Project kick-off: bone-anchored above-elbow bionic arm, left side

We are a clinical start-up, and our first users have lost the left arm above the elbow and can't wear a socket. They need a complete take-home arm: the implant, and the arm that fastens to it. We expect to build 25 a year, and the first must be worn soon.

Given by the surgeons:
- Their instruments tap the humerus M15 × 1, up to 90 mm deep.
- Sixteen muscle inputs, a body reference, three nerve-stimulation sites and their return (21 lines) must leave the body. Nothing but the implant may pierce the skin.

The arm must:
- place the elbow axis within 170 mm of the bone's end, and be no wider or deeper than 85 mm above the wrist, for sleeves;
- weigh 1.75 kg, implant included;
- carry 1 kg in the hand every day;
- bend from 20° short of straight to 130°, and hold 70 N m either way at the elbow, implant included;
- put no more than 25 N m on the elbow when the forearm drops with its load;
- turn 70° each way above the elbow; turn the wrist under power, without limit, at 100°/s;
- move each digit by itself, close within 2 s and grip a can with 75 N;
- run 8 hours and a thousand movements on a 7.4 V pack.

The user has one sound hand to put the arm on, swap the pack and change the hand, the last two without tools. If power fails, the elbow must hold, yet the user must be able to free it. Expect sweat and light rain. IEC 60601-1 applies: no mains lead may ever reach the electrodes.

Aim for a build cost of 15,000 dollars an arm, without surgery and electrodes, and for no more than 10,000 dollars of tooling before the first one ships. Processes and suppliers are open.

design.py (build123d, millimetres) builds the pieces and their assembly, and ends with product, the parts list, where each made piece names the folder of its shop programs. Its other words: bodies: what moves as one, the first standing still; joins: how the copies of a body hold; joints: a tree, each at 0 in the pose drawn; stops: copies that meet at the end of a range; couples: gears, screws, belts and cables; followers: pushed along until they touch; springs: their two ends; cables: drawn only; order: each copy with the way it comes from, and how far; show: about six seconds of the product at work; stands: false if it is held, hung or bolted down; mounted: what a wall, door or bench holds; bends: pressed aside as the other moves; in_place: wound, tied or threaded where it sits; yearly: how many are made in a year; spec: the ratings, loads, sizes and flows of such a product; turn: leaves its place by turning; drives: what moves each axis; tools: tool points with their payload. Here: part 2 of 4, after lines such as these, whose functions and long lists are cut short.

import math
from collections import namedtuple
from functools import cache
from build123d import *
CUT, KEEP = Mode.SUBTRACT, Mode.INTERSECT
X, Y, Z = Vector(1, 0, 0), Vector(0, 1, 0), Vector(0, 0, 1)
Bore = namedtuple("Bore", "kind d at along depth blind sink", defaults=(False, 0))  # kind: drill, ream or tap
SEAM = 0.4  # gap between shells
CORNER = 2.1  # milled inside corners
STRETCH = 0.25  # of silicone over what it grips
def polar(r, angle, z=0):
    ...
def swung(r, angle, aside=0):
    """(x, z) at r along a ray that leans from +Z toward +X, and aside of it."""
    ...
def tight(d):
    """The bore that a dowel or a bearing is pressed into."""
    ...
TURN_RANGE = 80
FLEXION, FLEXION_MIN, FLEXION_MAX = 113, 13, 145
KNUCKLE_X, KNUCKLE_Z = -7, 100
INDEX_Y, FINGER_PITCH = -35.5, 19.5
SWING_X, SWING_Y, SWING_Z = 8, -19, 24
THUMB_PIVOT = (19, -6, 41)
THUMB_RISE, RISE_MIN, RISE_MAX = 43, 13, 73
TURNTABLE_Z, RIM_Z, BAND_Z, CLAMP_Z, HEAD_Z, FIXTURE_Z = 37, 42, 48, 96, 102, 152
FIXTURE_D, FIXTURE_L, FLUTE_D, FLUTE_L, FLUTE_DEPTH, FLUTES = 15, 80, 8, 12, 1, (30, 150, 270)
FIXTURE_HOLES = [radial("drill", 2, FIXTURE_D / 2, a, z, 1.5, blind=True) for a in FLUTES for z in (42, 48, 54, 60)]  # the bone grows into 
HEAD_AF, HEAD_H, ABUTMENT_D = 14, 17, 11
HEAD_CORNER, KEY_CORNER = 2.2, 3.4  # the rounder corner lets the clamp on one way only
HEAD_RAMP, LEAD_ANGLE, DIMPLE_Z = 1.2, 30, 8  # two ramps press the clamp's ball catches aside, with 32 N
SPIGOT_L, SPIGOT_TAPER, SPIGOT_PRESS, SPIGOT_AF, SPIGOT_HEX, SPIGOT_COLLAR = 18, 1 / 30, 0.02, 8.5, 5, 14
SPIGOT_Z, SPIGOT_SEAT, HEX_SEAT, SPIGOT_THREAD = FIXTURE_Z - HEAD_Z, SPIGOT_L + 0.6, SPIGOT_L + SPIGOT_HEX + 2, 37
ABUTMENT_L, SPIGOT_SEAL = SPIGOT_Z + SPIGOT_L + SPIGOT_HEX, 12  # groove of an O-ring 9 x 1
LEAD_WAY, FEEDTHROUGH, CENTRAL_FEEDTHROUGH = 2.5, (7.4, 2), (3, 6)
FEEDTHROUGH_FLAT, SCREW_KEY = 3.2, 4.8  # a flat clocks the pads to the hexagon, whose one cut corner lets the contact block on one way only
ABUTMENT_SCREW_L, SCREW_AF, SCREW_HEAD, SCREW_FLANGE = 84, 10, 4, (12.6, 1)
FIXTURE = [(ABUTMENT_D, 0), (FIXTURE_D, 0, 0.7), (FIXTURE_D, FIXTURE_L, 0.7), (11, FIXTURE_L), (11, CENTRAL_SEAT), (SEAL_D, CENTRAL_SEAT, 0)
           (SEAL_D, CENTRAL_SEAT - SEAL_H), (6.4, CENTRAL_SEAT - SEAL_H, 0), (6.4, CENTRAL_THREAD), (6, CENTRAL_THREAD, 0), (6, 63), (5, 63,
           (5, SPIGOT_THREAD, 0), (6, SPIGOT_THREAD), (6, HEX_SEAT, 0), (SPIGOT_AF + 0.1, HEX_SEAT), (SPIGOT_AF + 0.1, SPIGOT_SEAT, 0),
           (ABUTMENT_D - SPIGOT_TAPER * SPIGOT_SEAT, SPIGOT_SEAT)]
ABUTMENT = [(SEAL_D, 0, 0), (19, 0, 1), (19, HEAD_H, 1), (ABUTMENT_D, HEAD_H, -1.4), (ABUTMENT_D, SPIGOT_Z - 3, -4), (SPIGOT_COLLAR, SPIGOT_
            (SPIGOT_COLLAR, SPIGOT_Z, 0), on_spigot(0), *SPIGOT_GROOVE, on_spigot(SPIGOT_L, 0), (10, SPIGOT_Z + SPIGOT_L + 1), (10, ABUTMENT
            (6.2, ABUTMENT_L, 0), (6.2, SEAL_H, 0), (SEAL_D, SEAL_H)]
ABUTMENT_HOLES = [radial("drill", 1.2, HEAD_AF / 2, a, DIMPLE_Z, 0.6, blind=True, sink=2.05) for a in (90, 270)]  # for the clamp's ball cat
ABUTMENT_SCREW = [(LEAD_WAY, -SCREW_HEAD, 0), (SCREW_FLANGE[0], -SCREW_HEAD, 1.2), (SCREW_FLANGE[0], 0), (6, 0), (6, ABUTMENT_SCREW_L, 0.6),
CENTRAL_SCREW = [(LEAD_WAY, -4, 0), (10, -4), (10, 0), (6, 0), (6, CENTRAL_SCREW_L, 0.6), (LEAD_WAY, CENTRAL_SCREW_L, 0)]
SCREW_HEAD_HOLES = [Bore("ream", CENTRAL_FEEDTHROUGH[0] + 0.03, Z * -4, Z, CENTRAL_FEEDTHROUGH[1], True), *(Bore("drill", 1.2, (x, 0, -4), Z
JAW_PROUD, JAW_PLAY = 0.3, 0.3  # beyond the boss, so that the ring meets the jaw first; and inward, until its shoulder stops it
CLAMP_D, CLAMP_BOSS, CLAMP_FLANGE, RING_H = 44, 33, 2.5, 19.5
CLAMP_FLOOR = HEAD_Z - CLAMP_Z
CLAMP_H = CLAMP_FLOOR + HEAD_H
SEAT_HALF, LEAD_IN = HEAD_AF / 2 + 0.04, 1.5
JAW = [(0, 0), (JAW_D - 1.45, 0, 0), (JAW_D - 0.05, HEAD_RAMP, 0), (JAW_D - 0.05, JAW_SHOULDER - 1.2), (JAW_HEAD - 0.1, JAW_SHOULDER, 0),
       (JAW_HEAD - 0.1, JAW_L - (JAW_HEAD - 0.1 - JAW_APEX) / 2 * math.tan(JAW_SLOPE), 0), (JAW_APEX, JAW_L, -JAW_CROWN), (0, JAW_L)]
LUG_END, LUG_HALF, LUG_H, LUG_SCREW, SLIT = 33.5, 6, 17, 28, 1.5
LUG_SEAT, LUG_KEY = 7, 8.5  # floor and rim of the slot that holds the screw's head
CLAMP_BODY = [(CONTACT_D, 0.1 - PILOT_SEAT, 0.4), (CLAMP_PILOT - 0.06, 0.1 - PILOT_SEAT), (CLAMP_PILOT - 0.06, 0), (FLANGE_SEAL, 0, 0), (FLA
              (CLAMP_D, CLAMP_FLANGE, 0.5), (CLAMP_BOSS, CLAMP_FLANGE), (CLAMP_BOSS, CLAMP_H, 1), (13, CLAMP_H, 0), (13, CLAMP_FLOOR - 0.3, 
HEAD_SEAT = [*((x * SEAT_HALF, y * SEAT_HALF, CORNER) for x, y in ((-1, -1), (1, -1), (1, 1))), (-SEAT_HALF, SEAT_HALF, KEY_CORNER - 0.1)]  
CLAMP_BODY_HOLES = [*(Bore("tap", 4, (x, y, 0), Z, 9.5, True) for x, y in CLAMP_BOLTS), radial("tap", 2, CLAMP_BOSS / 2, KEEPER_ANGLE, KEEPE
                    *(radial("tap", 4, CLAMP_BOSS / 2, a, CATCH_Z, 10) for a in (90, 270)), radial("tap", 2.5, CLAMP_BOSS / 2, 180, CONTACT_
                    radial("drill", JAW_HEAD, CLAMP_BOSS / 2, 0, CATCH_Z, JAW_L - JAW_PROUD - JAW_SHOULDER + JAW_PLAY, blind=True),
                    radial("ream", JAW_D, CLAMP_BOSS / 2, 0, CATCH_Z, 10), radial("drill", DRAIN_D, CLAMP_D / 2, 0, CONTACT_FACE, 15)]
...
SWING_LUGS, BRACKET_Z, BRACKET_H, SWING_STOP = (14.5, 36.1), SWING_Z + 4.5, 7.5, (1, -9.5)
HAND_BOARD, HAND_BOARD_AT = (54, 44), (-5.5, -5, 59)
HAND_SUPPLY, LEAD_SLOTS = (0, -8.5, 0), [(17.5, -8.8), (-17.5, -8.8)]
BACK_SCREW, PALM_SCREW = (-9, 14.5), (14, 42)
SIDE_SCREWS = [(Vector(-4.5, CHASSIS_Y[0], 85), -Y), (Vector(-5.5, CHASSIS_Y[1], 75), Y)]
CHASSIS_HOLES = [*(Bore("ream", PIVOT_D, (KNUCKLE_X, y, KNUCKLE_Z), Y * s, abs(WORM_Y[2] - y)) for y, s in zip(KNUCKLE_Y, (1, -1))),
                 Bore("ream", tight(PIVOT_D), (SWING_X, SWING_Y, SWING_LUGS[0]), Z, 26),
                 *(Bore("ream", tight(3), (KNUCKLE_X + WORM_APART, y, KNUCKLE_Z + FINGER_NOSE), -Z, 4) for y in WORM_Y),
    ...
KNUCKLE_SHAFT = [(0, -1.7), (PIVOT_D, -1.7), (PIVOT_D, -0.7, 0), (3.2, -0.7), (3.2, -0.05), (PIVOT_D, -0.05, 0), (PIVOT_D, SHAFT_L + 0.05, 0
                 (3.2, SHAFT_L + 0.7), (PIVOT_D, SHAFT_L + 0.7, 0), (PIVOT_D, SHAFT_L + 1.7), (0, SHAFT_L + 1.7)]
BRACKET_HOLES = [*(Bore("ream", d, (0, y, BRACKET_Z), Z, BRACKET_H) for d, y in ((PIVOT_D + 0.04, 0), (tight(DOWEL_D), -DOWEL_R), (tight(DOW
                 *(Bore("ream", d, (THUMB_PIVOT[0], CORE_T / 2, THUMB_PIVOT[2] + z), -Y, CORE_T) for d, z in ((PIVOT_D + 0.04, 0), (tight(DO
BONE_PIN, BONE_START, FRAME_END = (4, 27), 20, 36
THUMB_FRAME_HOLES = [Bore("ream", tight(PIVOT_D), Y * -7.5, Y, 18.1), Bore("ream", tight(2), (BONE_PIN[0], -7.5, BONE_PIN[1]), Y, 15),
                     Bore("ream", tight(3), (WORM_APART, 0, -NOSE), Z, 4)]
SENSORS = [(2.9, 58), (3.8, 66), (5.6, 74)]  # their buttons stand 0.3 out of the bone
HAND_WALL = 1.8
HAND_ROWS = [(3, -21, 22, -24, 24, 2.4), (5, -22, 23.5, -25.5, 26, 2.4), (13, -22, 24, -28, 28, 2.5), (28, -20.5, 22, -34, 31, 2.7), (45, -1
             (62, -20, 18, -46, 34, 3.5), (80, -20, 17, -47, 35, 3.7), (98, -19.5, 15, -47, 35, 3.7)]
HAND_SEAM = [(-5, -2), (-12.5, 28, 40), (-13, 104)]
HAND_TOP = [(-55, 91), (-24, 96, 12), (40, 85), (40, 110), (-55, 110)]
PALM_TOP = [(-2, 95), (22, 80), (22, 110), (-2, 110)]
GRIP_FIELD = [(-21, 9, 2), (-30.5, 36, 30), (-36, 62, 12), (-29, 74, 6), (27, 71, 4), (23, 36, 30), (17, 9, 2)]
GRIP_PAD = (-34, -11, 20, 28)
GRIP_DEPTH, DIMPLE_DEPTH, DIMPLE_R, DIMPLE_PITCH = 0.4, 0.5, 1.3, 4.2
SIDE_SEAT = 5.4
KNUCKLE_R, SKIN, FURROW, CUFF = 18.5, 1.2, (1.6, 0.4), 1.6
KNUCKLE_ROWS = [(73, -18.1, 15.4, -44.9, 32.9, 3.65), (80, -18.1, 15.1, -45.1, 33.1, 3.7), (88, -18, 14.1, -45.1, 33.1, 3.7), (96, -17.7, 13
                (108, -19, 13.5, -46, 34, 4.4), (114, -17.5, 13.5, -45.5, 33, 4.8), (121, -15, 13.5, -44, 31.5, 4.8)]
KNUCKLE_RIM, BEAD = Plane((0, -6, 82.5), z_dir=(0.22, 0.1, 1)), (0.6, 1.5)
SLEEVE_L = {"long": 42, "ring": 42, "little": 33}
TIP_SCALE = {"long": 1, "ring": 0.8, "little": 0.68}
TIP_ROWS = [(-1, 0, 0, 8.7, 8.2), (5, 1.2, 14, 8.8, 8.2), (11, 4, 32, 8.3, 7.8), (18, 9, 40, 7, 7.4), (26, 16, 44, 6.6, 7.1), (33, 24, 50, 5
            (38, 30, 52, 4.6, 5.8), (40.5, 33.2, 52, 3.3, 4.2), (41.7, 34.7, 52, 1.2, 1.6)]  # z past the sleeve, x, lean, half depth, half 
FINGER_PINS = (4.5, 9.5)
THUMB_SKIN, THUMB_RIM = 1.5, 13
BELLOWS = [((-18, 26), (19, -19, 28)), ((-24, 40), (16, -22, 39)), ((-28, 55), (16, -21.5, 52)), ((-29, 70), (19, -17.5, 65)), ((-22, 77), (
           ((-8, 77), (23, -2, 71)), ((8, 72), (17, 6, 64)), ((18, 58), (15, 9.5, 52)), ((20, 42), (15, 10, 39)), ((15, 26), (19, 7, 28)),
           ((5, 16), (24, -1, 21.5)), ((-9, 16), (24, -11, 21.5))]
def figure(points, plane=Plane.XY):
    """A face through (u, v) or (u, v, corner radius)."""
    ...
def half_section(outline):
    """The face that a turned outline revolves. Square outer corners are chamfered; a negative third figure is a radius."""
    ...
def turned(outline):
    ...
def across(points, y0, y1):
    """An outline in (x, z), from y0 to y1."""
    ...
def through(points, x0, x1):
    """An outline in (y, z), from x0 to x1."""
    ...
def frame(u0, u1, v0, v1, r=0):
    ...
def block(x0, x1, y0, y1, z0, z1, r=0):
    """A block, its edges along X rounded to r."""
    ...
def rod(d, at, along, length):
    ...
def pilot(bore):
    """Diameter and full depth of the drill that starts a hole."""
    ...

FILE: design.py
def bores(table):
    """Cuts a table of holes into the piece being built."""
    for bore in table:
        (d, deep), r = pilot(bore), bore.d / 2
        mouth = [(bore.sink / 2 + 0.01, -0.01), (r, bore.sink / 2 - r)] if bore.sink else [(r, -0.01)]
        floor = [(d / 2, bore.depth), (d / 2, deep)] * (d < bore.d) + [(0, deep + 0.3 * d)] if bore.blind else [(0, bore.depth)]
        tool = Solid.revolve(figure([(0, -0.01), *mouth, (r, bore.depth), *floor], Plane.XZ), 360, Axis.Z)
        add(Plane(Vector(bore.at), z_dir=bore.along) * tool, mode=CUT)


def hoop(points):
    return Wire([Edge.make_spline(points, periodic=True, parameters=list(range(len(points) + 1)))])


def oval(z, x0, x1, y0, y1, n, mid, count=24):
    """Points round a section: n is 2 for an ellipse, and more for a fuller one."""
    points = []
    for k in range(count):
        p = polar(1, 45 + 360 * k / count)
        p /= (abs(p.X) ** n + abs(p.Y) ** n) ** (1 / n)
        points.append(Vector(mid + p.X * (x1 - mid if p.X > 0 else mid - x0), (y0 + y1) / 2 + p.Y * (y1 - y0) / 2, z))
    return points


def even(rows, count):
    """Rows at even steps, on curves through the given ones that never overshoot them."""
    steps = [math.hypot(b[0] - a[0], max(abs(v - u) for u, v in zip(a[1:5], b[1:5]))) for a, b in zip(rows, rows[1:])]
    rates = [[(v - u) / h for u, v in zip(a, b)] for a, b, h in zip(rows, rows[1:], steps)]
    slopes = [rates[0], *([2 * p * q / (p + q) if p * q > 0 else 0 for p, q in zip(a, b)] for a, b in zip(rates, rates[1:])), rates[-1]]
    out = []
    for i in range(count):
        s, k = i * sum(steps) / (count - 1), 0
        while k < len(steps) - 1 and s > steps[k]:
            s, k = s - steps[k], k + 1
        t, h = s / steps[k], steps[k]
        out.append([(1 + 2 * t) * (1 - t) ** 2 * a + t * (1 - t) ** 2 * h * p + t * t * (3 - 2 * t) * b + t * t * (t - 1) * h * q
                    for a, b, p, q in zip(rows[k], rows[k + 1], slopes[k], slopes[k + 1])])
    return out


def inset(rows, wall, shut=(False, False)):
    """The rows of the room inside a wall; it runs 1 past an end that isn't shut."""
    rows, out = [(*r[:6], r[6] if len(r) > 6 else (r[1] + r[2]) / 2) for r in rows], []
    for k, row in enumerate(rows):
        a, b = rows[max(k - 1, 0)], rows[min(k + 1, len(rows) - 1)]
        flare = [(b[i] - a[i]) / (b[0] - a[0]) * (-1) ** i for i in range(1, 5)]
        shift = wall * math.sin(math.atan(sum(flare) / 4))
        if wall and k in (0, len(rows) - 1) and not shut[k > 0]:
            shift = 1 if k else -1
        out.append((row[0] + shift, *(row[i] + (s * shift - wall * math.hypot(1, s)) * (-1) ** i for i, s in enumerate(flare, 1)), *row[5:]))
    return out


def body(rows, wall=0, shut=(False, False), count=16):
    """A smooth solid along Z, or the room inside it."""
    return Solid.make_loft([hoop(oval(*row)) for row in even(inset(rows, wall, shut), count)])


def skin(runs):
    """A solid whose faces are lofted through runs of rings; where the last ring isn't the first, both are flat and capped."""
    faces = [face for run in runs for face in Shell.make_loft([hoop(ring) for ring in run], ruled=len(run) == 2).faces()]
    if runs[0][0] is not runs[-1][-1]:
        faces += [Face(hoop(runs[0][0])), Face(hoop(runs[-1][-1]))]
    return Solid(Shell(faces)).fix()


def teeth(module, count, backlash):
    """The outline of a 20 degree involute gear, with a tooth on +X."""
    pitch, pressure = module * count / 2, math.radians(20)
    base, tip, root = pitch * math.cos(pressure), pitch + module, pitch - 1.25 * module

    def half(r):
        a = math.acos(min(base / r, 1))
        return math.degrees(math.pi / 2 / count - backlash / 2 / pitch + math.tan(pressure) - pressure - math.tan(a) + a)

    edges, flank, foot = [], (base, (base + tip) / 2, tip), half(base) + 30 / count
    for k in range(count):
        at, step = 360 * k / count, 360 / count
        for s in (-1, 1):
            edges.append(Edge.make_line(polar(root, at + s * foot), polar(base, at + s * half(base))))
            edges.append(Edge.make_three_point_arc(*(polar(r, at + s * half(r)) for r in flank)))
        edges.append(Edge.make_three_point_arc(*(polar(tip, at + s * half(tip)) for s in (-1, 0, 1))))
        edges.append(Edge.make_line(polar(root, at + foot), polar(root, at + step - foot)))
    return Wire(edges)


def lathe_piece(outline, holes=()):
    with BuildPart() as piece:
        revolve(half_section(outline), Axis.Z)
        bores(holes)
    return piece.part


def hexagon(af, plane=Plane.XY):
    return figure([tuple(polar(af / math.sqrt(3), 60 * k))[:2] for k in range(6)], plane)


def hex_socket(af, plane=Plane.XY):
    """A broached hexagon, with relieved corners."""
    return plane * (hexagon(af) + [Pos(polar(af / math.sqrt(3) - 0.25, 60 * k)) * Face(Wire.make_circle(0.55)) for k in range(6)]).face()


# ---- Implant and clamp


def make_fixture():
    with BuildPart() as fixture:
        revolve(half_section(FIXTURE), Axis.Z)
        extrude(hex_socket(SPIGOT_AF + 0.04), HEX_SEAT, Z, mode=CUT)
        with BuildSketch(Plane.XY.offset(FIXTURE_L)):  # flutes that let it tap the bone
            with PolarLocations((FIXTURE_D + FLUTE_D) / 2 - FLUTE_DEPTH, len(FLUTES), FLUTES[0]):
                Circle(FLUTE_D / 2)
        extrude(amount=-FLUTE_L, mode=CUT)
        bores(FIXTURE_HOLES)
    return fixture.part


def make_abutment(ramps=True):
    half = HEAD_AF / 2
    with BuildPart() as abutment:
        revolve(half_section(ABUTMENT), Axis.Z)
        with BuildSketch():
            Circle(HEAD_AF)
            add(figure([*frame(-half, half, -half, half, HEAD_CORNER)[:3], (-half, half, KEY_CORNER)]), mode=CUT)
        extrude(amount=HEAD_H, mode=CUT)
        if ramps:
            add([Rot(0, 0, a) * Pos(0, half, HEAD_RAMP) * Rot(-LEAD_ANGLE, 0, 0) * block(-half, half, 0, 2, -2, 0) for a in (0, 180)], mode=CUT)
        with BuildSketch(Plane.XY.offset(ABUTMENT_L)):
            Circle(ABUTMENT_D)
            RegularPolygon(SPIGOT_AF / 2, 6, major_radius=False, mode=CUT)
        extrude(amount=-SPIGOT_HEX, mode=CUT)
        bores(ABUTMENT_HOLES)
    return abutment.part


def keyed_hexagon(play=0):
    """The abutment screw's head, seen along its axis."""
    return (hexagon(SCREW_AF + 2 * play) & figure(frame(-SCREW_AF, SCREW_KEY + play, -SCREW_AF, SCREW_AF))).face()


def feedthrough_plan(play=0):
    with BuildSketch(mode=Mode.PRIVATE) as plan:
        Circle(FEEDTHROUGH[0] / 2 + play)
        split(bisect_by=Plane.YZ.offset(FEEDTHROUGH_FLAT + play), keep=Keep.BOTTOM)
        fillet(plan.vertices(), 1.6 + play)
    return plan.face()


def make_abutment_screw():
    with BuildPart() as screw:
        revolve(half_section(ABUTMENT_SCREW), Axis.Z)
        with BuildSketch(Plane.XY.offset(-SCREW_HEAD)):
            Circle(SCREW_AF)
            add(keyed_hexagon(), mode=CUT)
        extrude(amount=SCREW_HEAD - SCREW_FLANGE[1], mode=CUT)
        extrude(Pos(0, 0, -SCREW_HEAD) * feedthrough_plan(0.015), FEEDTHROUGH[1], Z, mode=CUT)
    return screw.part


def make_central_screw():
    return lathe_piece(CENTRAL_SCREW, SCREW_HEAD_HOLES)


def make_clamp_body():
    with BuildPart() as clamp:
        revolve(half_section(CLAMP_BODY), Axis.Z)
        extrude(figure(HEAD_SEAT, Plane.XY.offset(CLAMP_FLOOR)), HEAD_H, Z, mode=CUT)
        extrude(figure(HEAD_SEAT, Plane.XY.offset(CLAMP_H - LEAD_IN)), LEAD_IN, Z, taper=-LEAD_ANGLE, mode=CUT)
        bores(CLAMP_BODY_HOLES)
    return clamp.part


def make_clamp_jaw():
    return lathe_piece(JAW)


def make_clamp_ring(slit=True):
    with BuildPart() as ring:
        with BuildSketch() as plan:
            Circle(CLAMP_D / 2)
            add(figure(frame(0, LUG_END, -LUG_HALF, LUG_KEY)))
            fillet(plan.vertices().filter_by(lambda v: abs(v.Y) > 1 and v.X < LUG_SCREW), 3.2)
            fillet(plan.vertices().group_by(Axis.X)[-1], 0.8)
        extrude(amount=LUG_H)
        add(rod(CLAMP_D, Z * LUG_H, Z, RING_H - LUG_H))
        add(rod(CLAMP_BOSS + JAW_PROUD, X * JAW_PROUD / 2, Z, RING_H), mode=CUT)
        add(across(frame(LUG_SCREW - 5.5, LUG_END + 5, LUG_H / 2 - 4.05, LUG_H / 2 + 4.05, 3.1), LUG_SEAT, LUG_KEY + 1), mode=CUT)  # for an M5 hexagon head
        if slit:
            add(block(0, LUG_END, -SLIT / 2, SLIT / 2, 0, RING_H), mode=CUT)
        bores(CLAMP_RING_HOLES)
    return ring.part


# ---- Controller and turntable


def make_controller_housing():
    return lathe_piece(HOUSING, HOUSING_HOLES)


def make_controller_base():
    with BuildPart() as base:
        revolve(half_section(BASE), Axis.Z)
        with BuildSketch():  # the stop pin's track
            SlotArc(Edge.make_three_point_arc(*(polar(STOP_R, a) for a in (-TURN_RANGE + 1, 0, TURN_RANGE - 1))), STOP_PIN_D + 0.6)
        extrude(amount=BASE_FLOOR, mode=CUT)
        bores(BASE_HOLES)
    return base.part


def make_controller_band():
    with BuildPart() as band:
        revolve(half_section(BAND), Axis.Z)
        for angle in (0, 120, 240):
            revolve(Rot(0, 0, angle) * half_section(BAND_NUB), Axis.Z, 20)
    return band.part


def make_port_plug():
    """Lies along X, on a housing about Z."""
    with BuildPart() as plug:
        with BuildSketch(Plane.YZ.offset(20)):
            Ellipse(9, 7)
        extrude(amount=15)
        Cylinder(HOUSING_D / 2 + 1, 20, mode=KEEP)
        Cylinder(HOUSING_D / 2, 20, mode=CUT)
        add([rod(PORT_D + 0.2, X * (HOUSING_D / 2 + 0.2), -X, 3), rod(PORT_D + 0.9, X * (HOUSING_D / 2 - 2.2), -X, 0.8)])
    return plug.part


def make_processor_board():
    with BuildPart() as board:
        with BuildSketch():
            Circle(BOARD_D / 2)
            Circle(3, mode=CUT)  # way for the leads
            with Locations(*BOARD_HOLES):
                Circle(1.1, mode=CUT)
        extrude(amount=BOARD_T)
    return board.part


def make_stimulator_board():
    return make_processor_board()


def make_control_board():
    return make_processor_board()


def make_turntable():
    with BuildPart() as table:
        revolve(half_section(TURNTABLE), Axis.Z)
        with BuildSketch(Plane(polar(PLATE_D / 2 - 2.5, BRAKE_ANGLE, BRAKE_Z), polar(1, BRAKE_ANGLE + 90), polar(1, BRAKE_ANGLE))):
            with Locations((5, 0)):
                SlotOverall(15, 3.4)
        extrude(amount=4, mode=CUT)
        add(Rot(0, 0, BRAKE_ANGLE) * Pos(RIM_SEAM) * Rot(0, 0, -45) * block(0, 2, 0, 2, 0, BAND_Z - TURNTABLE_Z), mode=CUT)
        bores(TURNTABLE_HOLES)
    return table.part


def make_friction_ring():
    return lathe_piece(FRICTION_RING, FRICTION_RING_HOLES)


def make_turntable_stud():
    with BuildPart() as stud:
        revolve(half_section(STUD), Axis.Z)
        add([block(-10, 10, s * STUD_AF / 2, s * 10, STUD_FLATS, 30) for s in (-1, 1)], mode=CUT)
    return stud.part


def make_stud_washer():
    """Keyed on the stud's flats, so that turning the arm can't turn the nut."""
    with BuildPart() as washer:
        with BuildSketch():
            Circle(13.5)
        extrude(amount=STUD_WASHER)
        with BuildSketch():
            Circle(STUD_D / 2 + 0.15)
            Rectangle(20, STUD_AF + 0.2, mode=KEEP)
        extrude(amount=STUD_WASHER, mode=CUT)
    return washer.part


# ---- Elbow, lock and balance


def make_elbow_frame(hexagons=True):
    with BuildPart() as fork:
        add(across([(-FORK_HALF, -FORK_HALF - 1, 10), (FORK_HALF, -FORK_HALF - 1, 10), (FORK_HALF, TURNTABLE_Z), (-FORK_HALF, TURNTABLE_Z)], -FORK_OUT, FORK_OUT))
        add(block(-20, 20, -FORK_IN, FORK_IN, -20, BRIDGE_Z), mode=CUT)
        with BuildSketch(Plane.XY.offset(TURNTABLE_Z)):  # cable way
            with Locations((0, 12)):
                SlotOverall(30.4, CABLE_WAY, rotation=90)
        extrude(amount=-18, mode=CUT)
        if hexagons:
            extrude(hex_socket(AXLE_AF, Plane.ZX), 40, both=True, mode=CUT)
        bores(FRAME_HOLES)
    return fork.part


def make_elbow_axle():
    with BuildPart() as axle:
        extrude(hexagon(AXLE_AF + AXLE_PRESS), AXLE_L, Z)
        chamfer(axle.edges().group_by(Axis.Z)[-1], AXLE_LEAD)
        bores(AXLE_HOLES)
    return axle.part


def make_side_cap():
    return lathe_piece(SIDE_CAP)


def tooth(angle, r0, r1, play=0):
    """Corners of a notch of the lock wheel, or of the pawl's tooth, as (x, z): outer, inner, inner, outer."""
    return [swung(r, angle, s * (NOTCH_HALF - play + (r - NOTCH_R) * math.tan(math.radians(NOTCH_FLANK)))) for r, s in ((r1, 1), (r0, 1), (r0, -1), (r1, -1))]

def make_lock_wheel(journal=JOURNAL_D):
    with BuildPart() as wheel:
        revolve(half_section([(journal if d == JOURNAL_D else d, *rest) for d, *rest in LOCK_WHEEL]), Axis.Z)
        with BuildSketch(Plane.XY.offset(LOCK_Y)):
            for angle in NOTCHES:
                add(figure([(z, x, r) for (x, z), r in zip(tooth(angle, NOTCH_R - NOTCH_HALF, LOCK_R + 1), (0, NOTCH_HALF - 0.005, NOTCH_HALF - 0.005, 0))]))
            with Locations((STOP_PIN_R + 4.7, 0)):
                SlotCenterToCenter(10, STOP_PIN[0] + 0.04)
            with Locations(polar(22.5, 42), polar(22.5, 287)):
                Circle(9)
        extrude(amount=LOCK_T, mode=CUT)
        for s in (1, -1):
            extrude(hex_socket(AXLE_AF, Plane.XY.offset(s * AXLE_SOCKET)), FORK_IN, Z * s, mode=CUT)
        add(Rot(0, 0, SLIT_ANGLE) * block(SLIT_FLOOR, 20, -20, 20, CORD_Y - CORD_SLIT / 2, CORD_Y + CORD_SLIT / 2), mode=CUT)
        bores(LOCK_WHEEL_HOLES)
    return wheel.part


def make_lock_pawl():
    x, heel = PAWL_NOSE[0], LOCK_R + 1.3
    point = [(*p, r) for p, r in zip(tooth(PAWL_ANGLE, NOTCH_R - 0.3, heel, 0.01), (1.1, 0.4, 0.4, 1.1))]
    with BuildPart() as pawl:
        with BuildSketch(Plane.XZ.offset(-LOCK_Y)) as plan:
            add(figure([swung(heel, PAWL_ANGLE, 18), *point, (*swung(heel, PAWL_ANGLE, -5), 1), (*swung(heel + 5.5, PAWL_ANGLE, -5), 3), (-34, 18, 5), (-34, PAWL_SHOULDER, 0.5),
                        (-25.5, PAWL_SHOULDER, CORNER), (-19, 31)]))
            add(figure([(x - 0.5, PAWL_AT[1]), (x + NOSE_R + 0.1, PAWL_AT[1]), (x + NOSE_R + 0.1, PAWL_TOP, NOSE_R), (x - 1.3 * NOSE_R, PAWL_TOP, NOSE_R)]))  # tail
            with Locations(PAWL_AT):
                Circle(PAWL_BOSS)
            fillet(plan.vertices().filter_by(lambda v: abs(math.dist((v.X, v.Y), PAWL_AT) - PAWL_BOSS) < 0.01 and abs(v.Y - PAWL_AT[1]) > 4), CORNER)
        extrude(amount=-LOCK_T)
        bores(PAWL_HOLES)
    return pawl.part


def make_pawl_pin():
    return lathe_piece(PAWL_PIN)


def make_pawl_spring():
    return make_washer(PAWL_SPRING_OD - 2 * PAWL_WIRE, PAWL_SPRING_OD, PAWL_FITTED)


def make_release_cam():
    return lathe_piece(CAM, CAM_HOLES)


def make_crank_pin():
    return lathe_piece(CRANK_PIN)


def cord(flexion):
    """The balance cord in the forearm: (x, z) of the crank, the angle at which it leaves, and its length from there to past the idler."""
    crank = swung(CRANK_R, 180 - flexion + CRANK_ANGLE)
    apart = math.dist(crank, PAWL_AT)
    heading = math.atan2(PAWL_AT[0] - crank[0], PAWL_AT[1] - crank[1]) - math.asin(IDLER_R / apart)
    return crank, math.degrees(heading), math.sqrt(apart ** 2 - IDLER_R ** 2) - IDLER_R * heading


def make_idler():
    return lathe_piece(IDLER)


def make_balance_dial():
    return lathe_piece(DIAL, DIAL_HOLES)


def make_plunger():
    return lathe_piece(PLUNGER, PLUNGER_HOLES)


def make_balance_spring():
    return make_washer(SPRING_OD - 2 * SPRING_WIRE, SPRING_OD, SPRING_FITTED)


def make_stop_buffer():
    with BuildPart() as buffer:
        with BuildSketch():
            RectangleRounded(*BUFFER[:2], 0.5)
        extrude(amount=BUFFER[2])
    return buffer.part


def make_harness_grommet():
    with BuildPart() as grommet:
        with BuildSketch():
            RectangleRounded(CABLE_WAY, CABLE_WAY, 0.5)
            Circle(1, mode=CUT)
            Rectangle(CABLE_WAY, 1, align=(Align.MIN, Align.CENTER), mode=CUT)
        extrude(amount=GROMMET_T)
    return grommet.part


def make_release_knob():
    return lathe_piece(KNOB)


# ---- Forearm frame


def bearing_seat():
    """For a 6903 bearing."""
    return [rod(tight(BEARING_D), Y * PLATE_IN, Y, BEARING_W), rod(27, Y * PLATE_IN, Y, 10)]


def make_inner_plate(holes=(*PLATE_HOLES, *SHELL_HOLES)):
    gap = STOP_PIN[0] / 2 + BUFFER[2]
    with BuildPart() as plate:
        with BuildSketch(Plane.XZ.offset(-PLATE_OUT)) as plan:
            Circle(LUG_R)
            add(figure([(PLATE_BACK, 8, 20), (-22, -6), (PLATE_FRONT, 0), (PLATE_FRONT, 160, 60), (-1.5, 186, 30), (-1.5, PLATE_END - 0.2, 1), (-18.5, PLATE_END - 0.2, 1),
                        (-18.5, 186, 30), (PLATE_BACK, 150, 60)]))
            add(figure([swung(10, 180 - FLEXION_MIN, gap), swung(60, 180 - FLEXION_MIN, gap), (60, 0), swung(60, 180 - FLEXION_MAX, -gap),
                        swung(10, 180 - FLEXION_MAX, -gap)]), mode=CUT)  # the stop pin's swing
            Circle(RING_R)
            fillet(plan.vertices().filter_by(lambda v: abs(math.hypot(v.X, v.Y) - RING_R) < 0.01 and abs(v.Y) > 1), 1.55)
            fillet(plan.vertices().filter_by(lambda v: abs(v.X - PLATE_FRONT) < 0.01 and v.Y < LUG_R), CORNER)
            with Locations((-16.5, 113), (-14.5, 162)):
                SlotOverall(34, 8.4, rotation=90, mode=CUT)
        extrude(amount=PLATE_OUT - PLATE_IN)
        add(block(-40, 10, 0, WEB_IN, 36, 220), mode=CUT)
        add(bearing_seat(), mode=CUT)
        bores(holes)
    return plate.part


def make_outer_plate():
    foot, top = (swung(DAMPER_AT[2] + z, DAMPER_LEAN, DAMPER_AT[0] - BOSS_HALF) for z in (0, DAMPER_BOSS))
    boss = [(-BOSS_HALF, 0, 2), (BOSS_HALF, 0, 4), (BOSS_HALF, DAMPER_BOSS, 2), (-BOSS_HALF, DAMPER_BOSS, 2)]
    with BuildPart() as plate:
        add(make_inner_plate(PLATE_HOLES))
        add(across([(PLATE_BACK, 24), (PLATE_BACK, 16, 6), (*top, 2), (*foot, 2), (-21.5, -12)], PLATE_IN, PLATE_OUT))
        mirror(about=Plane.XZ, mode=Mode.REPLACE)
        add(DAMPER_SEAT * across(boss, -PLATE_IN - DAMPER_AT[1], BOSS_TOP - DAMPER_AT[1]))
        bores([DAMPER_HOLE])
    return plate.part


def make_lock_bulkhead():
    with BuildPart() as bulkhead:
        extrude(figure(frame(PLATE_BACK, BULKHEAD_TOP, -WEB_IN, WEB_IN, 0.5)), BULKHEAD_T, Z)
        add(block(-30, 0, LOCK_AT[1] - 6.2, LOCK_AT[1] + 6.2, LOCK_WALL, 10), mode=CUT)
        bores(LOCK_BULKHEAD_HOLES)
    return bulkhead.part


def make_spring_bulkhead():
    with BuildPart() as bulkhead:
        extrude(figure(frame(PLATE_BACK, BULKHEAD_TOP, -WEB_IN, WEB_IN, 0.5)), BULKHEAD_T, Z)
        bores(SPRING_BULKHEAD_HOLES)
    return bulkhead.part


def make_battery_cradle():
    floor, half, start, (x, z) = PLATE_BACK - CRADLE_FLOOR, BATTERY[1] / 2 + 0.2, BATTERY_Z - 2, CORD_EYE
    _, wide, deep = BATTERY_CONTACTS
    with BuildPart() as cradle:
        add(block(floor, PLATE_BACK, -17, 17, start, 171, 2))
        add([block(CRADLE_RIM, floor, -17, 17, start, CRADLE_END, 0.5), block(floor - 3, floor, -wide / 2 - 1.6, wide / 2 + 1.6, BATTERY_END, BATTERY_END + deep + 2.4, 1)])
        add(block(floor - 1, PLATE_BACK, -RESERVE[1] / 2 - 1.7, RESERVE[1] / 2 + 1.7, RESERVE_Z - 1.9, RESERVE_Z + RESERVE[2] + 1.7, 1.5))
        add(block(-40, RESERVE_X, -RESERVE[1] / 2 - 0.2, RESERVE[1] / 2 + 0.2, RESERVE_Z - 0.2, RESERVE_Z + RESERVE[2] + 0.2), mode=CUT)
        add(block(-40, floor, -half, half, BATTERY_Z - 0.2, BATTERY_END + 0.2), mode=CUT)
        add(block(-40, floor, -wide / 2 - 0.1, wide / 2 + 0.1, BATTERY_END, BATTERY_END + deep + 0.8), mode=CUT)  # seat of the contacts
        add([block(SNAP_X, floor, y - SNAP_W / 2 - 0.4, y + SNAP_W / 2 + 0.4, BATTERY_END, CRADLE_END) for y in (-SNAP_Y, SNAP_Y)], mode=CUT)
        add([block(-30, -20, -13, 1, 92.5, 106, 3), block(-30, -20, -10, 10, 54, 80, 4)], mode=CUT)  # the first opens on the dial
        add([block(-30, -20, -12.6, 15, 129, 163.5, 1), block(-30, -20, -9.5, 8, 123, 131, 1)], mode=CUT)  # for what stands under the board
        add([rod(PAWL_SPRING_OD - 2 * PAWL_WIRE - 0.4, (*PAWL_SPRING_AT[:2], start), -Z, 3), block(x - 3.5, x + 3.5, 12.5, 15, z - 3.5, start + 1)])
        add(rod(2.5, (x, 12, z), Y, 4), mode=CUT)
        for y, z in FOREARM_BOARD_HOLES:
            add(rod(5, (PLATE_BACK + 1, -y, FOREARM_BOARD_Z + z), -X, 5))
            add(rod(1.7, (PLATE_BACK + 1, -y, FOREARM_BOARD_Z + z), -X, 5), mode=CUT)
        bores([Bore("drill", 3.4, (floor, y, z), X, CRADLE_FLOOR, sink=6.8) for y, z in CRADLE_SCREWS])
    return cradle.part


def make_hatch_tongue():
    with BuildPart() as tongue:
        extrude(figure(TONGUE), TONGUE_T, Z)
        bores(TONGUE_HOLES)
    return tongue.part


def make_battery_pad():
    with BuildPart() as pad:
        with BuildSketch():
            RectangleRounded(*BATTERY[1:], 2)
            with Locations((6, DIAL_Z + 7 - BATTERY_Z - BATTERY[2] / 2)):
                RectangleRounded(12, 14, 3, mode=CUT)
        extrude(amount=BATTERY_PAD)
    return pad.part


def make_forearm_board():
    with BuildPart() as board:
        with BuildSketch():
            RectangleRounded(*FOREARM_BOARD, 3)
            with Locations(*FOREARM_BOARD_HOLES):
                Circle(1.2, mode=CUT)
        extrude(amount=BOARD_T)
    return board.part


# ---- Wrist


def make_wrist_collar():
    return lathe_piece(COLLAR, COLLAR_HOLES)


def make_wrist_plate():
    with BuildPart() as plate:
        revolve(half_section(WRIST_PLATE), Axis.Z)
        add([block(-30, 30, y0, y1, -8, 0.3) for y0, y1 in ((-30, -WEB_IN), (-12, 12), (WEB_IN, 30))], mode=CUT)
        with BuildSketch():  # motor seat
            with Locations((SPUR_APART + 10, 0)):
                SlotCenterToCenter(20, 16.4)
        extrude(amount=WRIST_MOTOR_Z - PLATE_END, mode=CUT)
        bores(WRIST_PLATE_HOLES)
    return plate.part


def make_wrist_housing():
    with BuildPart() as housing:
        revolve(half_section(WRIST_HOUSING), Axis.Z)
        add(block(0, 30, -6.8, 6.8, 0, WRIST_MOTOR_Z - PLATE_END + 0.2), mode=CUT)  # notch for the motor
        bores(WRIST_HOUSING_HOLES)
    return housing.part


def make_wrist_socket():
    return lathe_piece(WRIST_SOCKET, WRIST_SOCKET_HOLES)


def make_lock_ring():
    return lathe_piece(LOCK_RING)


def make_wrist_plug():
    with BuildPart() as plug:
        revolve(half_section(WRIST_PLUG), Axis.Z)
        add([block(-20, 20, s * TONGUE_HALF, s * 20, 16.5, 30) for s in (-1, 1)], mode=CUT)
        bores(WRIST_PLUG_HOLES)
    return plug.part


def make_wrist_pivot_screw():
    with BuildPart() as screw:
        revolve(half_section(PIVOT_BOLT), Axis.Z)
        extrude(hexagon(PIVOT_KEY[0] + 0.05, Plane.XY.offset(PIVOT_HEAD)), PIVOT_KEY[1], -Z, mode=CUT)
    return screw.part


def make_wrist_gear(blank=WRIST_GEAR, count=SPUR_TEETH):
    with BuildPart() as gear:
        extrude(Pos(0, 0, -1) * Face(teeth(SPUR_MODULE, count, BACKLASH / 2)), 10, Z)
        revolve(half_section(blank), Axis.Z, mode=KEEP)
    return gear.part


def shaft_hole(play=0.015):
    """For a motor's shaft with its flat."""
    return (Face(Wire.make_circle(SHAFT_D / 2 + play)) & figure(frame(-SHAFT_D, SHAFT_D, -SHAFT_D, SHAFT_FLAT + play))).face()


def make_wrist_pinion():
    with BuildPart() as pinion:
        add(make_wrist_gear(WRIST_PINION, PINION_TEETH))
        extrude(shaft_hole(), PINION_L, Z, mode=CUT)
    return pinion.part


def make_pinion_bridge():
    with BuildPart() as bridge:
        with BuildSketch():
            SlotArc(Edge.make_three_point_arc(BRIDGE_SCREWS[0], X * BRIDGE_R, BRIDGE_SCREWS[1]), BRIDGE_W)
        extrude(amount=BRIDGE_H)
        add([block(0, 20, -5.2, 5.2, 0, BRIDGE_SPAN), *(block(0, 20, s * 7.4, s * 20, BRIDGE_FOOT, BRIDGE_H) for s in (-1, 1))], mode=CUT)
        bores(BRIDGE_HOLES)
    return bridge.part


# ---- Digit drives and hand chassis


def make_worm():
    root, flank = WORM_D / 2 - 1.25 * WORM_MODULE, math.tan(math.radians(20))
    gap = [(r, s * (WORM_LEAD / 4 + (r - WORM_D / 2) * flank)) for r, s in ((root, -1), (root + 1.5, -1), (root + 1.5, 1), (root, 1))]
    groove = Solid.sweep(figure(gap, Plane.XZ), Edge.make_helix(WORM_LEAD, WORM_LEAD, WORM_D / 2), is_frenet=True)
    with BuildPart() as worm:
        revolve(half_section(WORM), Axis.Z)
        for k in range(-2, 2):
            add(Pos(0, 0, k * WORM_LEAD) * Rot(0, 0, 180) * groove, mode=CUT)
        bores(WORM_HOLES)
    return worm.part


def worm_gap(z):
    """The gap on +X, that far from the wheel's middle plane: gashed right through, and its flanks as the worm rolls them."""
    pitch, slope, flanks = WORM_MODULE * WHEEL_TEETH / 2, math.tan(math.radians(20)), []
    for s in (-1, 1):
        flank = []
        for depth in (-0.75, -0.15, 0.5):
            x = WORM_D / 2 + depth
            r = min(math.hypot(x, z), x + GASH_STOCK / slope)
            along = s * (WORM_LEAD / 4 + BACKLASH / 2 - (r - WORM_D / 2) * slope) + WORM_MODULE / 2 * math.atan2(z, x)
            contact = depth / (s * slope * x / r + WORM_MODULE / 2 * z / r ** 2)
            flank.append(polar(math.hypot(pitch - depth, contact), math.degrees(math.atan2(contact, pitch - depth) - (contact - along) / pitch), z))
        flanks.append(flank)
    roots = [Vector(pitch - 1.25 * WORM_MODULE, flank[-1].Y - s * 0.06, z) for flank, s in zip(flanks, (-1, 1))]
    mouth = [flanks[0][0], *(Vector(WHEEL_D / 2 + 2, flank[0].Y, z) for flank in flanks), flanks[1][0]]
    floor = [flanks[1][-1], *roots[::-1], flanks[0][-1]]
    return Wire([Edge.make_three_point_arc(*flanks[0][::-1]), *map(Edge.make_line, mouth, mouth[1:]), Edge.make_three_point_arc(*flanks[1]), *map(Edge.make_line, floor, floor[1:])])


def make_worm_wheel():
    gap = Solid.make_loft([worm_gap(k * (WHEEL_W + 0.1) / 6) for k in range(-3, 4)])
    with BuildPart() as wheel:
        revolve(half_section(WHEEL), Axis.Z)
        with PolarLocations(0, WHEEL_TEETH, 180):
            add(gap, mode=CUT)
    return wheel.part


def make_wheel_hub():
    return lathe_piece(WHEEL_HUB, WHEEL_HUB_HOLES)


def drive_seat(side, reach=7.6, face=MOTOR_FACE, behind=WASHER_T, ahead=WASHER_T):
    """What a drive needs milled away. The wheel is at the origin, the worm at +X, the motor toward -Z and the lever beside the wheel."""
    low, high, floor, half = WORM_ENDS[0] - behind - 0.05, WORM_ENDS[1] + ahead + 0.05, WORM_APART - MOTOR_T / 2, MOTOR_W / 2 + 0.05
    return [block(floor, 20, -half, half, -face - MOTOR_L, -face),
            block(floor, 20, -10, 10, -face - 3.2, -face, 1.55),
            block(WORM_APART - 2.2, 20, -2.2, 2.2, -face - 1, low + 1),
            block(WORM_APART - 4.5, 20, -side * 5, side * reach, low, high, 1.55),
            block(-10, 8.4, -side * 3.1, side * reach, WORM_ENDS[0] - WASHER_T - 0.05, 12, 1.55)]


def make_hand_chassis():
    (left, right), out = CHASSIS_Y, CHEEK_OUT
    with BuildPart() as chassis:
        add(block(KNUCKLE_X - 5, KNUCKLE_X + 13.8, left, right, 82, KNUCKLE_Z + FINGER_NOSE))  # knuckle mounts
        add(block(KNUCKLE_X - 3.6, KNUCKLE_X + 8.4, *KNUCKLE_Y, KNUCKLE_Z - 10.5, KNUCKLE_Z + 4.5))
        add([block(CHASSIS_BACK, MOTOR_FLOOR + MOTOR_T, left, right, 66, KNUCKLE_Z - MOTOR_FACE), block(-8.5, 0, right - 5, right, 72, 83)])
        add(through([(left, 82), (left, 66), (-36, 54, 10), (-26, 40, 6), (-26, 30), (20, 30), (20, 42, 6), (25, 54, 10), (right, 66), (right, 82)], CHASSIS_BACK, MOTOR_FLOOR))
        add([rod(5.5, (CHASSIS_BACK, y, HAND_BOARD_AT[2]), -X, CHASSIS_BACK - HAND_BOARD_AT[0]) for y in RIB_Y])
        add(through([(-26, 36), (-26, 21), (-23.5, 18.5), (-23.5, SWING_LUGS[0]), (-20, SWING_LUGS[0]), (-out, FORK_ROOT), (out, FORK_ROOT), (20, 15), (20, 36)], -11, HEEL_FRONT))  # heel
        add(block(-11, 11, -out, out, FORK_ROOT, 12))
        add(block(-1, SWING_FLOOR + MOTOR_T, 0, out, 12, 36))
        add([block(-2, SWING_X + 4.5, SWING_Y - 4.5, SWING_Y + 4.5, z, z + 4) for z in SWING_LUGS])
        add([across([(-4.6, -4.6, 4.5), (4.6, -4.6, 4.5), (4.6, 10), (-4.6, 10)], s * CHEEK_IN, s * out) for s in (-1, 1)])  # wrist fork
        for y, side in zip(WORM_Y, CORE_SIDES):
            add([Pos(KNUCKLE_X, y, KNUCKLE_Z) * cut for cut in (*drive_seat(side, 4.7, ahead=THRUST_T), block(-10, 20, side * 4.3, side * 7.6, -CORE_HEEL, 12))], mode=CUT)
        add([SWING_DRIVE * Pos(2 * WORM_APART, 0, 0) * Rot(0, 0, 180) * cut for cut in drive_seat(-1, 4.8, SWING_FACE, behind=THRUST_T)[:4]], mode=CUT)
        add([block(-12, -1.5, -3, 3, 0, 16, CORNER), block(-6, 0, -27.5, -17, 47, 54, 3.4), block(-6, 0, 7, 17.5, 47, 54, 3.4), block(-6, 0, -13, 3, 38.5, 45.5, 3.4)], mode=CUT)  # cable ways
        bores(CHASSIS_HOLES)
    return chassis.part


def make_knuckle_shaft():
    return lathe_piece(KNUCKLE_SHAFT)


def make_finger_strap(length=59, holes=(RIB_Y[0] - RIB_Y[1]) / 2):
    with BuildPart() as strap:
        with BuildSketch():
            RectangleRounded(length, 7, 2)
            with Locations((-holes, 0), (holes, 0)):
                Circle(1.2, mode=CUT)
        extrude(amount=STRAP_T)
    return strap.part


def make_swing_strap():
    return make_finger_strap(23.6, SWING_STRAP_HOLES[1])


def core_holes(kind):
    return [Bore("ream", d, (x, y, CORE_T), -Z, CORE_T)
            for d, x, y in ((PIVOT_D + 0.04, 0, 0), (tight(DOWEL_D), 0, -DOWEL_R), (tight(DOWEL_D), 0, DOWEL_R), *((tight(2), 1, SLEEVE_L[kind] + z) for z in finger_pins(kind)))]


def make_finger_core(kind="long"):
    with BuildPart() as core:
        with BuildSketch() as plan:
            add(figure(core_blade(kind)))
            Circle(CORE_R)
            add(figure([(-CORE_R, 0), (-CORE_R, 0.02 - CORE_HEEL, 2), (-2, 0.02 - CORE_HEEL), swung(CORE_R, 173)]))
            fillet(plan.vertices().filter_by(lambda v: 1 < v.Y < 10), 4)
        extrude(amount=CORE_T)
        bores(core_holes(kind))
    return core.part


def make_little_core():
    return make_finger_core("little")

def make_swing_bracket():
    (x, _, z), top = THUMB_PIVOT, BRACKET_Z + BRACKET_H
    foot, tip = (Vector(x, z) + Vector(swung(r, 90 - RISE_MAX, -4.02)) for r in (5.6, 11.5))  # the horn that the raised thumb meets
    with BuildPart() as bracket:
        add([block(-4.5, 4.5, -6.5, 6.5, BRACKET_Z, top), block(SWING_STOP[0], 4.5, SWING_STOP[1], 0, BRACKET_Z, top)])
        add(across([(0, BRACKET_Z), (11, BRACKET_Z, 6), (x + 6.5, z - 4, 6.5), (x + 6.5, foot.Y, 6), (foot.X, foot.Y, 1.55), (tip.X, tip.Y, 0.5), (tip.X - 4, tip.Y, 2),
                    (8, z + 4, 6), (8, top, CORNER), (0, top)], -CORE_T / 2, CORE_T / 2))
        bores(BRACKET_HOLES)
    return bracket.part


def make_thumb_frame():
    with BuildPart() as thumb:
        add(across([(-4, -4, 3.9), (2.5, -4), (2.5, -NOSE), (13.8, -NOSE), (13.8, FRAME_END), (2, FRAME_END), (2, MOTOR_FACE), (-4, MOTOR_FACE)], -7.5, 10.6))
        add([block(0, 20, 7.5, 20, MOTOR_FACE, 50, CORNER), block(-5, 20, 4.3, 20, -20, -4, CORNER), block(4.5, 20, 7.5, 20, -10, 50)], mode=CUT)
        add([*(Rot(180, 0, 0) * cut for cut in drive_seat(-1, face=THUMB_FACE, behind=THRUST_T)), block(-10, 20, 4.3, 7.6, -12, WASHER_T + 0.05 - WORM_ENDS[0], 1.55)], mode=CUT)
        bores(THUMB_FRAME_HOLES)
    return thumb.part


def make_thumb_bone():
    with BuildPart() as bone:
        add(thumb_body(THUMB_SKIN - STRETCH))
        split(bisect_by=Plane.XY.offset(BONE_START))
        add(block(-30, -4.5, -20, 20, 0, 50), mode=CUT)  # leaves the cover's web free to fold
        add([block(1.9, 13.95, -7.6, 7.6, 0, FRAME_END), block(5.9, 16.05, -6.15, 6.15, 0, THUMB_FACE + MOTOR_L + 0.3)], mode=CUT)
        add([rod(6.4, (x, 0, z), -X, 10) for x, z in SENSORS], mode=CUT)
        add(across([(-1.5, 0), (3, 0), (3, 30), (8, 36), (11, 72), (7.5, 72), (4.5, 53), (0, 46), (-1.5, 36)], -1.6, 1.6), mode=CUT)  # way for the leads, behind the sensors' seats
        add([rod(2, (0, 0, z - 3.6), X, x + 3) for x, z in SENSORS], mode=CUT)
        add(rod(2, (BONE_PIN[0], -20, BONE_PIN[1]), Y, 40), mode=CUT)
    return bone.part


def make_hand_board():
    with BuildPart() as board:
        with BuildSketch():
            RectangleRounded(*HAND_BOARD, 3)
            with Locations(*((HAND_BOARD_AT[1] - y, 0) for y in RIB_Y)):
                Circle(1.2, mode=CUT)
            with Locations(*LEAD_SLOTS):
                RectangleRounded(11, 4, 1, mode=CUT)
        extrude(amount=BOARD_T)
    return board.part


# ---- Elbow and forearm shells


def make_elbow_shell():
    ears = [Rot(s * 90, 0, 0) for s in (1, -1)]
    with BuildPart() as shell:
        add(body(ELBOW_ROWS, count=12))
        add([ear * turned(EAR) for ear in ears])
        creases = shell.edges().filter_by(GeomType.BSPLINE).filter_by(lambda edge: abs(edge.center().Y) > FORK_IN + 1)
        fillet(creases.filter_by(lambda edge: CAP_D / 2 < math.hypot(edge.center().X, edge.center().Z) < EAR_R), EAR_BLEND)
        add(body(ELBOW_ROWS, WALL, count=12) & block(-40, 40, -FORK_OUT - 0.7, FORK_OUT + 0.7, 0, 50), mode=CUT)
        add(rod(2 * EAR_R - 7, Y * -(FORK_OUT + 0.05), Y, 2 * FORK_OUT + 0.1), mode=CUT)
        add(block(-FORK_HALF - 0.3, FORK_HALF + 0.3, -FORK_OUT - 0.3, FORK_OUT + 0.3, 10, 50), mode=CUT)
        add(rod(64.4, Z * (TURNTABLE_Z - 0.3), Z, 10), mode=CUT)
        add(rod(2 * HUB_R + 2, Y * -FORK_IN, Y, 2 * FORK_IN), mode=CUT)
        straightened = Rot(0, FLEXION_MIN - 180, 0) * body(FOREARM_ROWS[:6], -1.2, (True, False), 12)  # room for the forearm
        add(straightened - rod(2 * EAR_R + 0.6, Y * -50, Y, 100), mode=CUT)
        for ear in ears:
            add([ear * rod(CAP_D + SEAM, Z * CAP_SEAT, Z, 5), ear * rod(15, Z * FORK_OUT, Z, 5)], mode=CUT)
        add(rod(STOP_PIN[0] + 0.4, (0, -FORK_OUT, STOP_PIN_R), -Y, 6), mode=CUT)
    return shell.part


def scoop(grown):
    """The hollow in the forearm's front that the upper arm folds into."""
    rows = [*ELBOW_ROWS[1:], *((z, -r, r, -r, r, 2, 0) for z, r in ((55, 35), (72, 34.5), (CLAMP_Z, 32), (110, 26)))]
    return Rot(0, 180 - FLEXION_MAX, 0) * body(rows, -grown, count=20)


@cache
def forearm_body(wall=0):
    return body(FOREARM_ROWS, wall, (True, False), 34)


@cache
def forearm_hull():
    """The forearm's whole wall, before its seams part it."""
    with BuildPart() as room:
        add(forearm_body(WALL))
        add(scoop(1 + WALL), mode=CUT)
        add(rod(2 * (HUB_R - WALL), Y * -40, Y, 80))
    with BuildPart() as hull:
        add(forearm_body())
        add(scoop(1), mode=CUT)
        add(rod(2 * HUB_R, Y * -(HUB_HALF + 1), Y, 2 * HUB_HALF + 2))
        add([rod(2 * EAR_R + 2.4, Y * s * HUB_HALF, Y * s, 20) for s in (1, -1)], mode=CUT)
        add(room.part, mode=CUT)
        add([rod(FOREARM_DRAIN_D, (-60, 0, z), X, 30) for z in FOREARM_DRAINS], mode=CUT)
    return hull.part


def zone(line, grown):
    """All that lies inside a seam line, seen from the side."""
    wire = figure(line, Plane.XZ.offset(60)).outer_wire()
    return Solid.extrude(Face(wire.offset_2d(grown, kind=Kind.INTERSECTION) if grown else wire), Y * 120)


def panel_zone(grown):
    return zone(PANEL_LINE, grown) - block(-14, 5, -26.5, 26.5, 5, 100)


def side_boss(x, z):
    """A sunk screw seat that reaches from the inner side of the forearm to the side plate."""
    add(rod(10, (x, PLATE_OUT, z), Y, 20) & forearm_body(WALL / 2))
    add([rod(3.4, (x, 0, z), Y, 40), rod(6.4, (x, SCREW_SEAT, z), Y, 20)], mode=CUT)


def make_forearm_shell():
    with BuildPart() as shell:
        add(forearm_hull())
        add(panel_zone(SEAM), mode=CUT)
        add(rod(CREASE_D, CREASE_AT, Z.rotate(Axis.X, -CREASE_LEAN), 25), mode=CUT)
        add(block(-14, PAWL_AT[0] + PAWL_BOSS + 0.9, -22, 22, 15, 36.5), mode=CUT)  # room for pawl and idler
        side_boss(*SHELL_SCREW)
    return shell.part


def make_forearm_panel():
    with BuildPart() as panel:
        add(forearm_hull())
        add(panel_zone(0), mode=KEEP)
        add(zone(HATCH_LINE, SEAM), mode=CUT)
        add(block(-50, -38, *NAIL_NOTCH, 2.5), mode=CUT)
        add(block(-50, TONGUE_X - 0.1, -12, -1.5, 7, 12.2) & forearm_body(WALL / 2))  # ledge for the hatch's tongue
        for x, z in PANEL_SCREWS:
            side_boss(x, z)
        for (x, z), seat, d, head in ((SWITCH_AT, SWITCH_SEAT, 10.4, 12.4), (KNOB_AT, KNOB_SEAT, 2.5, 11)):
            add(rod(head + 2.6, (x, seat - 3, z), Y, 20) & forearm_body(WALL / 2))
            add([rod(d, (x, 20, z), Y, 20), rod(head, (x, seat, z), Y, 20)], mode=CUT)
    return panel.part


def make_battery_hatch():
    face = CRADLE_END + 0.1
    arm = [(-50, face), (SNAP_X, face), (SNAP_X + 0.6, face - SNAP_BARB), (SNAP_X + 1, face - SNAP_BARB), (SNAP_X + 3, face + 0.3), (SNAP_X + 3, face + SNAP_T), (-50, face + SNAP_T)]
    with BuildPart() as hatch:
        add(forearm_hull())
        add(zone(HATCH_LINE, 0), mode=KEEP)
        for (y, z), seat in zip(HATCH_SCREWS, HATCH_SEATS):
            add(rod(7.6, (TONGUE_X, y, z), -X, 15) & forearm_body(WALL / 2))
            add([rod(2.4, (TONGUE_X, y, z), -X, 15), rod(5.2, (seat, y, z), -X, 10)], mode=CUT)
        for z in (BATTERY_Z + 12, BATTERY_END - 12):  # ribs that keep the battery in
            add(block(-50, PLATE_BACK - CRADLE_FLOOR - BATTERY_PAD - BATTERY[0] - 0.1, -11, 11, z - 1, z + 1) & forearm_body(WALL / 2))
        add([across(arm, y - SNAP_W / 2, y + SNAP_W / 2) & forearm_body(WALL / 2) for y in (-SNAP_Y, SNAP_Y)])
        for y in (-17, 17):  # lugs that drop behind the cradle, and keep the barbs in their windows
            add(block(-50, CRADLE_RIM + 1, y - 1.7, y + 1.7, BATTERY_Z - 4.1, BATTERY_Z - 2.1) & forearm_body(WALL / 2))
        add(block(-50, -38, *HATCH_GROOVE, 0.9) - forearm_body(WALL / 2), mode=CUT)
    return hatch.part


# ---- Hand shells and covers


@cache
def hand_body(wall=0):
    return body(HAND_ROWS, wall, count=18)


@cache
def hand_hull():
    with BuildPart() as hull:
        add(hand_body())
        add(hand_body(HAND_WALL) - block(-40, 40, -60, 60, 0, HAND_ROWS[0][0] + HAND_WALL), mode=CUT)
        add([through(HAND_TOP, -40, 40), across(PALM_TOP, -60, 60)], mode=CUT)
        add(knuckle_bead(0.1), mode=CUT)
        extrude(figure(frame(-14.5, 14.5, -16, 13, 5)), 8, Z, mode=CUT)  # opening for the wrist
    return hull.part


def back_zone(grown):
    return across([*((x + grown, *rest) for x, *rest in HAND_SEAM), (-40, 104), (-40, -2)], -60, 60)


def hand_section(z, wall=0):
    return min(even(inset(HAND_ROWS, wall), 200), key=lambda row: abs(row[0] - z))


def dimples():
    """Three-cornered dents in staggered rows, over the sunk field on the back of the hand."""
    field, (y0, y1, z0, z1), out = Face(figure(GRIP_FIELD).outer_wire().offset_2d(-DIMPLE_R - 0.5)), GRIP_PAD, []
    for row in range(18):
        z = GRIP_FIELD[0][1] + 2.5 + row * DIMPLE_PITCH * math.sin(math.radians(60))
        _, back, _, left, right, n, mid = hand_section(z, GRIP_DEPTH)
        on = lambda y: Vector(mid + (back - mid) * (1 - abs((2 * y - left - right) / (right - left)) ** n) ** (1 / n), y, z)
        for y in (DIMPLE_PITCH * (k + row % 2 / 2) for k in range(-8, 8)):
            if field.is_inside((y, z)) and not (y < y1 + 2 and z0 - 2 < z < z1 + 2):
                plane = Plane(on(y), Z, Z.cross(on(y + 0.1) - on(y - 0.1)))
                out.append(Solid.extrude(figure([tuple(polar(DIMPLE_R, a))[:2] for a in (0, 120, 240)], plane.offset(-DIMPLE_DEPTH)), plane.z_dir * 1.2))
    return out


def make_back_shell():
    with BuildPart() as shell:
        add(hand_hull())
        add(back_zone(0), mode=KEEP)
        add(through(GRIP_FIELD, -30, -8) - block(-31, 0, *GRIP_PAD, 1.5) - hand_body(GRIP_DEPTH), mode=CUT)
        for x, y, z in (*((HAND_BOARD_AT[0] - BOARD_T, y, HAND_BOARD_AT[2]) for y in RIB_Y), (-11, *BACK_SCREW)):  # screw posts
            add(rod(5, (x, y, z), -X, 20) & hand_body(HAND_WALL - 0.4))
            add(rod(1.7, (x, y, z), -X, x + 17), mode=CUT)
        add(dimples(), mode=CUT)
    return shell.part


def thumb_opening():
    """The opening for the bellows, in the palm's coordinates."""
    return BELLOWS_SEAT * Solid.extrude(Face(hoop([Vector(-9, y, z) for (y, z), _ in BELLOWS])), X * 45)


def make_palm_shell():
    with BuildPart() as shell:
        add(hand_hull())
        add([back_zone(SEAM), thumb_opening()], mode=CUT)
        add(block(-20, SWING_X - WORM_APART, 0, SWING_Y + SWING_FACE + MOTOR_L + 0.3, SWING_Z - MOTOR_T / 2, SWING_Z + MOTOR_T / 2), mode=CUT)  # passes the swing motor's end
        for at, way in SIDE_SCREWS:
            add(rod(6, at, way, 12) & hand_body(HAND_WALL / 2))
            add([rod(2.4, at, way, 12), rod(4.6, at + way * SIDE_SEAT, way, 5)], mode=CUT)
        at = Vector(MOTOR_FLOOR, *PALM_SCREW)  # screw post in the palm
        add(rod(7, at, X, 30) & hand_body(HAND_WALL / 2))
        add([rod(2.4, at, X, 30), rod(4.6, at + X * 3, X, 30), rod(PIVOT_D + 0.6, (SWING_X, SWING_Y, 0), Z, 8)], mode=CUT)
    return shell.part


@cache
def knuckle_body(wall=0):
    """The knuckles: a barrel about their shaft, which the fingers sweep."""
    with BuildPart() as knuckles:
        with BuildSketch(Plane.XZ):
            with Locations(Pos(KNUCKLE_X, KNUCKLE_Z) * Rot(0, 0, -90)):
                Circle(KNUCKLE_R - wall)
            add([figure(frame(-30, 30, 60, KNUCKLE_Z - 10.2 - wall)), figure(frame(-30, KNUCKLE_X, 60, KNUCKLE_Z))])
        extrude(amount=60, both=True)
        add(body(KNUCKLE_ROWS, wall, count=14), mode=KEEP)
    return knuckles.part


def knuckle_slots():
    return [*(block(KNUCKLE_X - 5, 20, y - CORE_T / 2 - 0.4, y + CORE_T / 2 + 0.4, 70, 125) for y in CORE_Y), across(frame(-7.8, -1.2, 70, 88.3, 3), -50, -40)]


def knuckle_furrows():
    """They run on from between the fingers, over the knuckles."""
    half, under = FURROW[0] / 2, knuckle_body(FURROW[1])
    return [block(-25, 15, y - half, y + half, KNUCKLE_Z + 3, 125, half - 0.1) - under for y in (y + FINGER_PITCH / 2 for y in FINGER_Y[:-1])]


def knuckle_bead(play=0):
    """The rim by which the shells trap the knuckle cover."""
    return body(KNUCKLE_ROWS[:4], -BEAD[0] - play, count=5) & KNUCKLE_RIM * rod(130, Z * -play, Z, BEAD[1] + 2 * play)


def make_knuckle_cover():
    with BuildPart() as cover:
        add([knuckle_body(), knuckle_bead()])
        add(knuckle_body(SKIN), mode=CUT)
        split(bisect_by=KNUCKLE_RIM)
        add([*knuckle_slots(), *knuckle_furrows()], mode=CUT)
    return cover.part


def phalanx(kind, wall):
    """Inside this wall lies the finger's root."""
    end = SLEEVE_L[kind]
    return body([(13, -12, 9.7, -9.5, 9.5, 2.8, 0), (end - 12, -9.8, 9.6, -9.3, 9.3, 2.5, 0), (end, -9.3, 9.3, -8.8, 8.8, 2.3, 0)], wall, count=6)


def sleeve_body(kind):
    """Its back swells to a cuff over the knuckle."""
    rows = [(13, -12 - CUFF, 9.7, -9.5, 9.5, 2.9, 0), (19, -11.6 - CUFF, 9.7, -9.5, 9.5, 2.9, 0), (23, -11.4, 9.7, -9.4, 9.4, 2.7, 0), (28, -10.3, 9.6, -9.3, 9.3, 2.6, 0)]
    return body([*rows, (SLEEVE_L[kind], -9.3, 9.3, -8.8, 8.8, 2.3, 0)], count=12)


def sweep_room():
    return rod(2 * KNUCKLE_R + 1, Y * -20, Y, 40)


def make_finger_sleeve(kind="long"):
    with BuildPart() as sleeve:
        add(sleeve_body(kind))
        add([phalanx(kind, SKIN), sweep_room()], mode=CUT)
    return sleeve.part


def make_little_sleeve():
    return make_finger_sleeve("little")


def tip_rows(kind):
    return [(SLEEVE_L[kind] + z * TIP_SCALE[kind], x * TIP_SCALE[kind], math.radians(lean), deep, wide) for z, x, lean, deep, wide in TIP_ROWS]


@cache
def finger_body(kind):
    rings = [Pos(x, 0, z) * Rot(0, math.degrees(lean), 0) * hoop(oval(0, -deep, deep, -wide, wide, 2.3, 0, 16)) for z, x, lean, deep, wide in even(tip_rows(kind), 22)]
    with BuildPart() as finger:
        add(Solid.make_loft(rings))
        split(bisect_by=Plane.XY.offset(SLEEVE_L[kind]))
        add(phalanx(kind, SKIN - STRETCH))
        add(sweep_room(), mode=CUT)
    return finger.part


def pad_zone(kind):
    """The gripping side of a fingertip."""
    line = [(x, z) for z, x, *_ in tip_rows(kind)]
    (x, z), (tip_x, tip_z) = line[3], line[-1]
    return across([(x + 12, z - 12), (x - 2.5, z - 1.5, 2), (line[4][0] - 0.8, line[4][1] + 0.8, 20), (tip_x + 4, tip_z + 4), (tip_x + 20, z - 12)], -12, 12)


def finger_holes(kind):
    return [Bore("ream", 2, (1, -9, SLEEVE_L[kind] + z), Y, 18) for z in finger_pins(kind)]


def finger_pins(kind):
    return [z - 3 * (kind == "little") for z in FINGER_PINS]


def make_long_finger(kind="long"):
    y = CORE_OFFSET * (-1 if kind == "long" else 1)
    with BuildPart() as finger:
        add(finger_body(kind))
        add(pad_zone(kind), mode=CUT)
        add(across(core_blade(kind, 0.15), y - CORE_T / 2 - 0.1, y + CORE_T / 2 + 0.1), mode=CUT)
        bores(finger_holes(kind))
    return finger.part


def make_ring_finger():
    return make_long_finger("ring")


def make_little_finger():
    return make_long_finger("little")


def make_long_pad(kind="long"):
    with BuildPart() as pad:
        add(finger_body(kind))
        add(pad_zone(kind), mode=KEEP)
    return pad.part


def make_ring_pad():
    return make_long_pad("ring")


def make_little_pad():
    return make_long_pad("little")
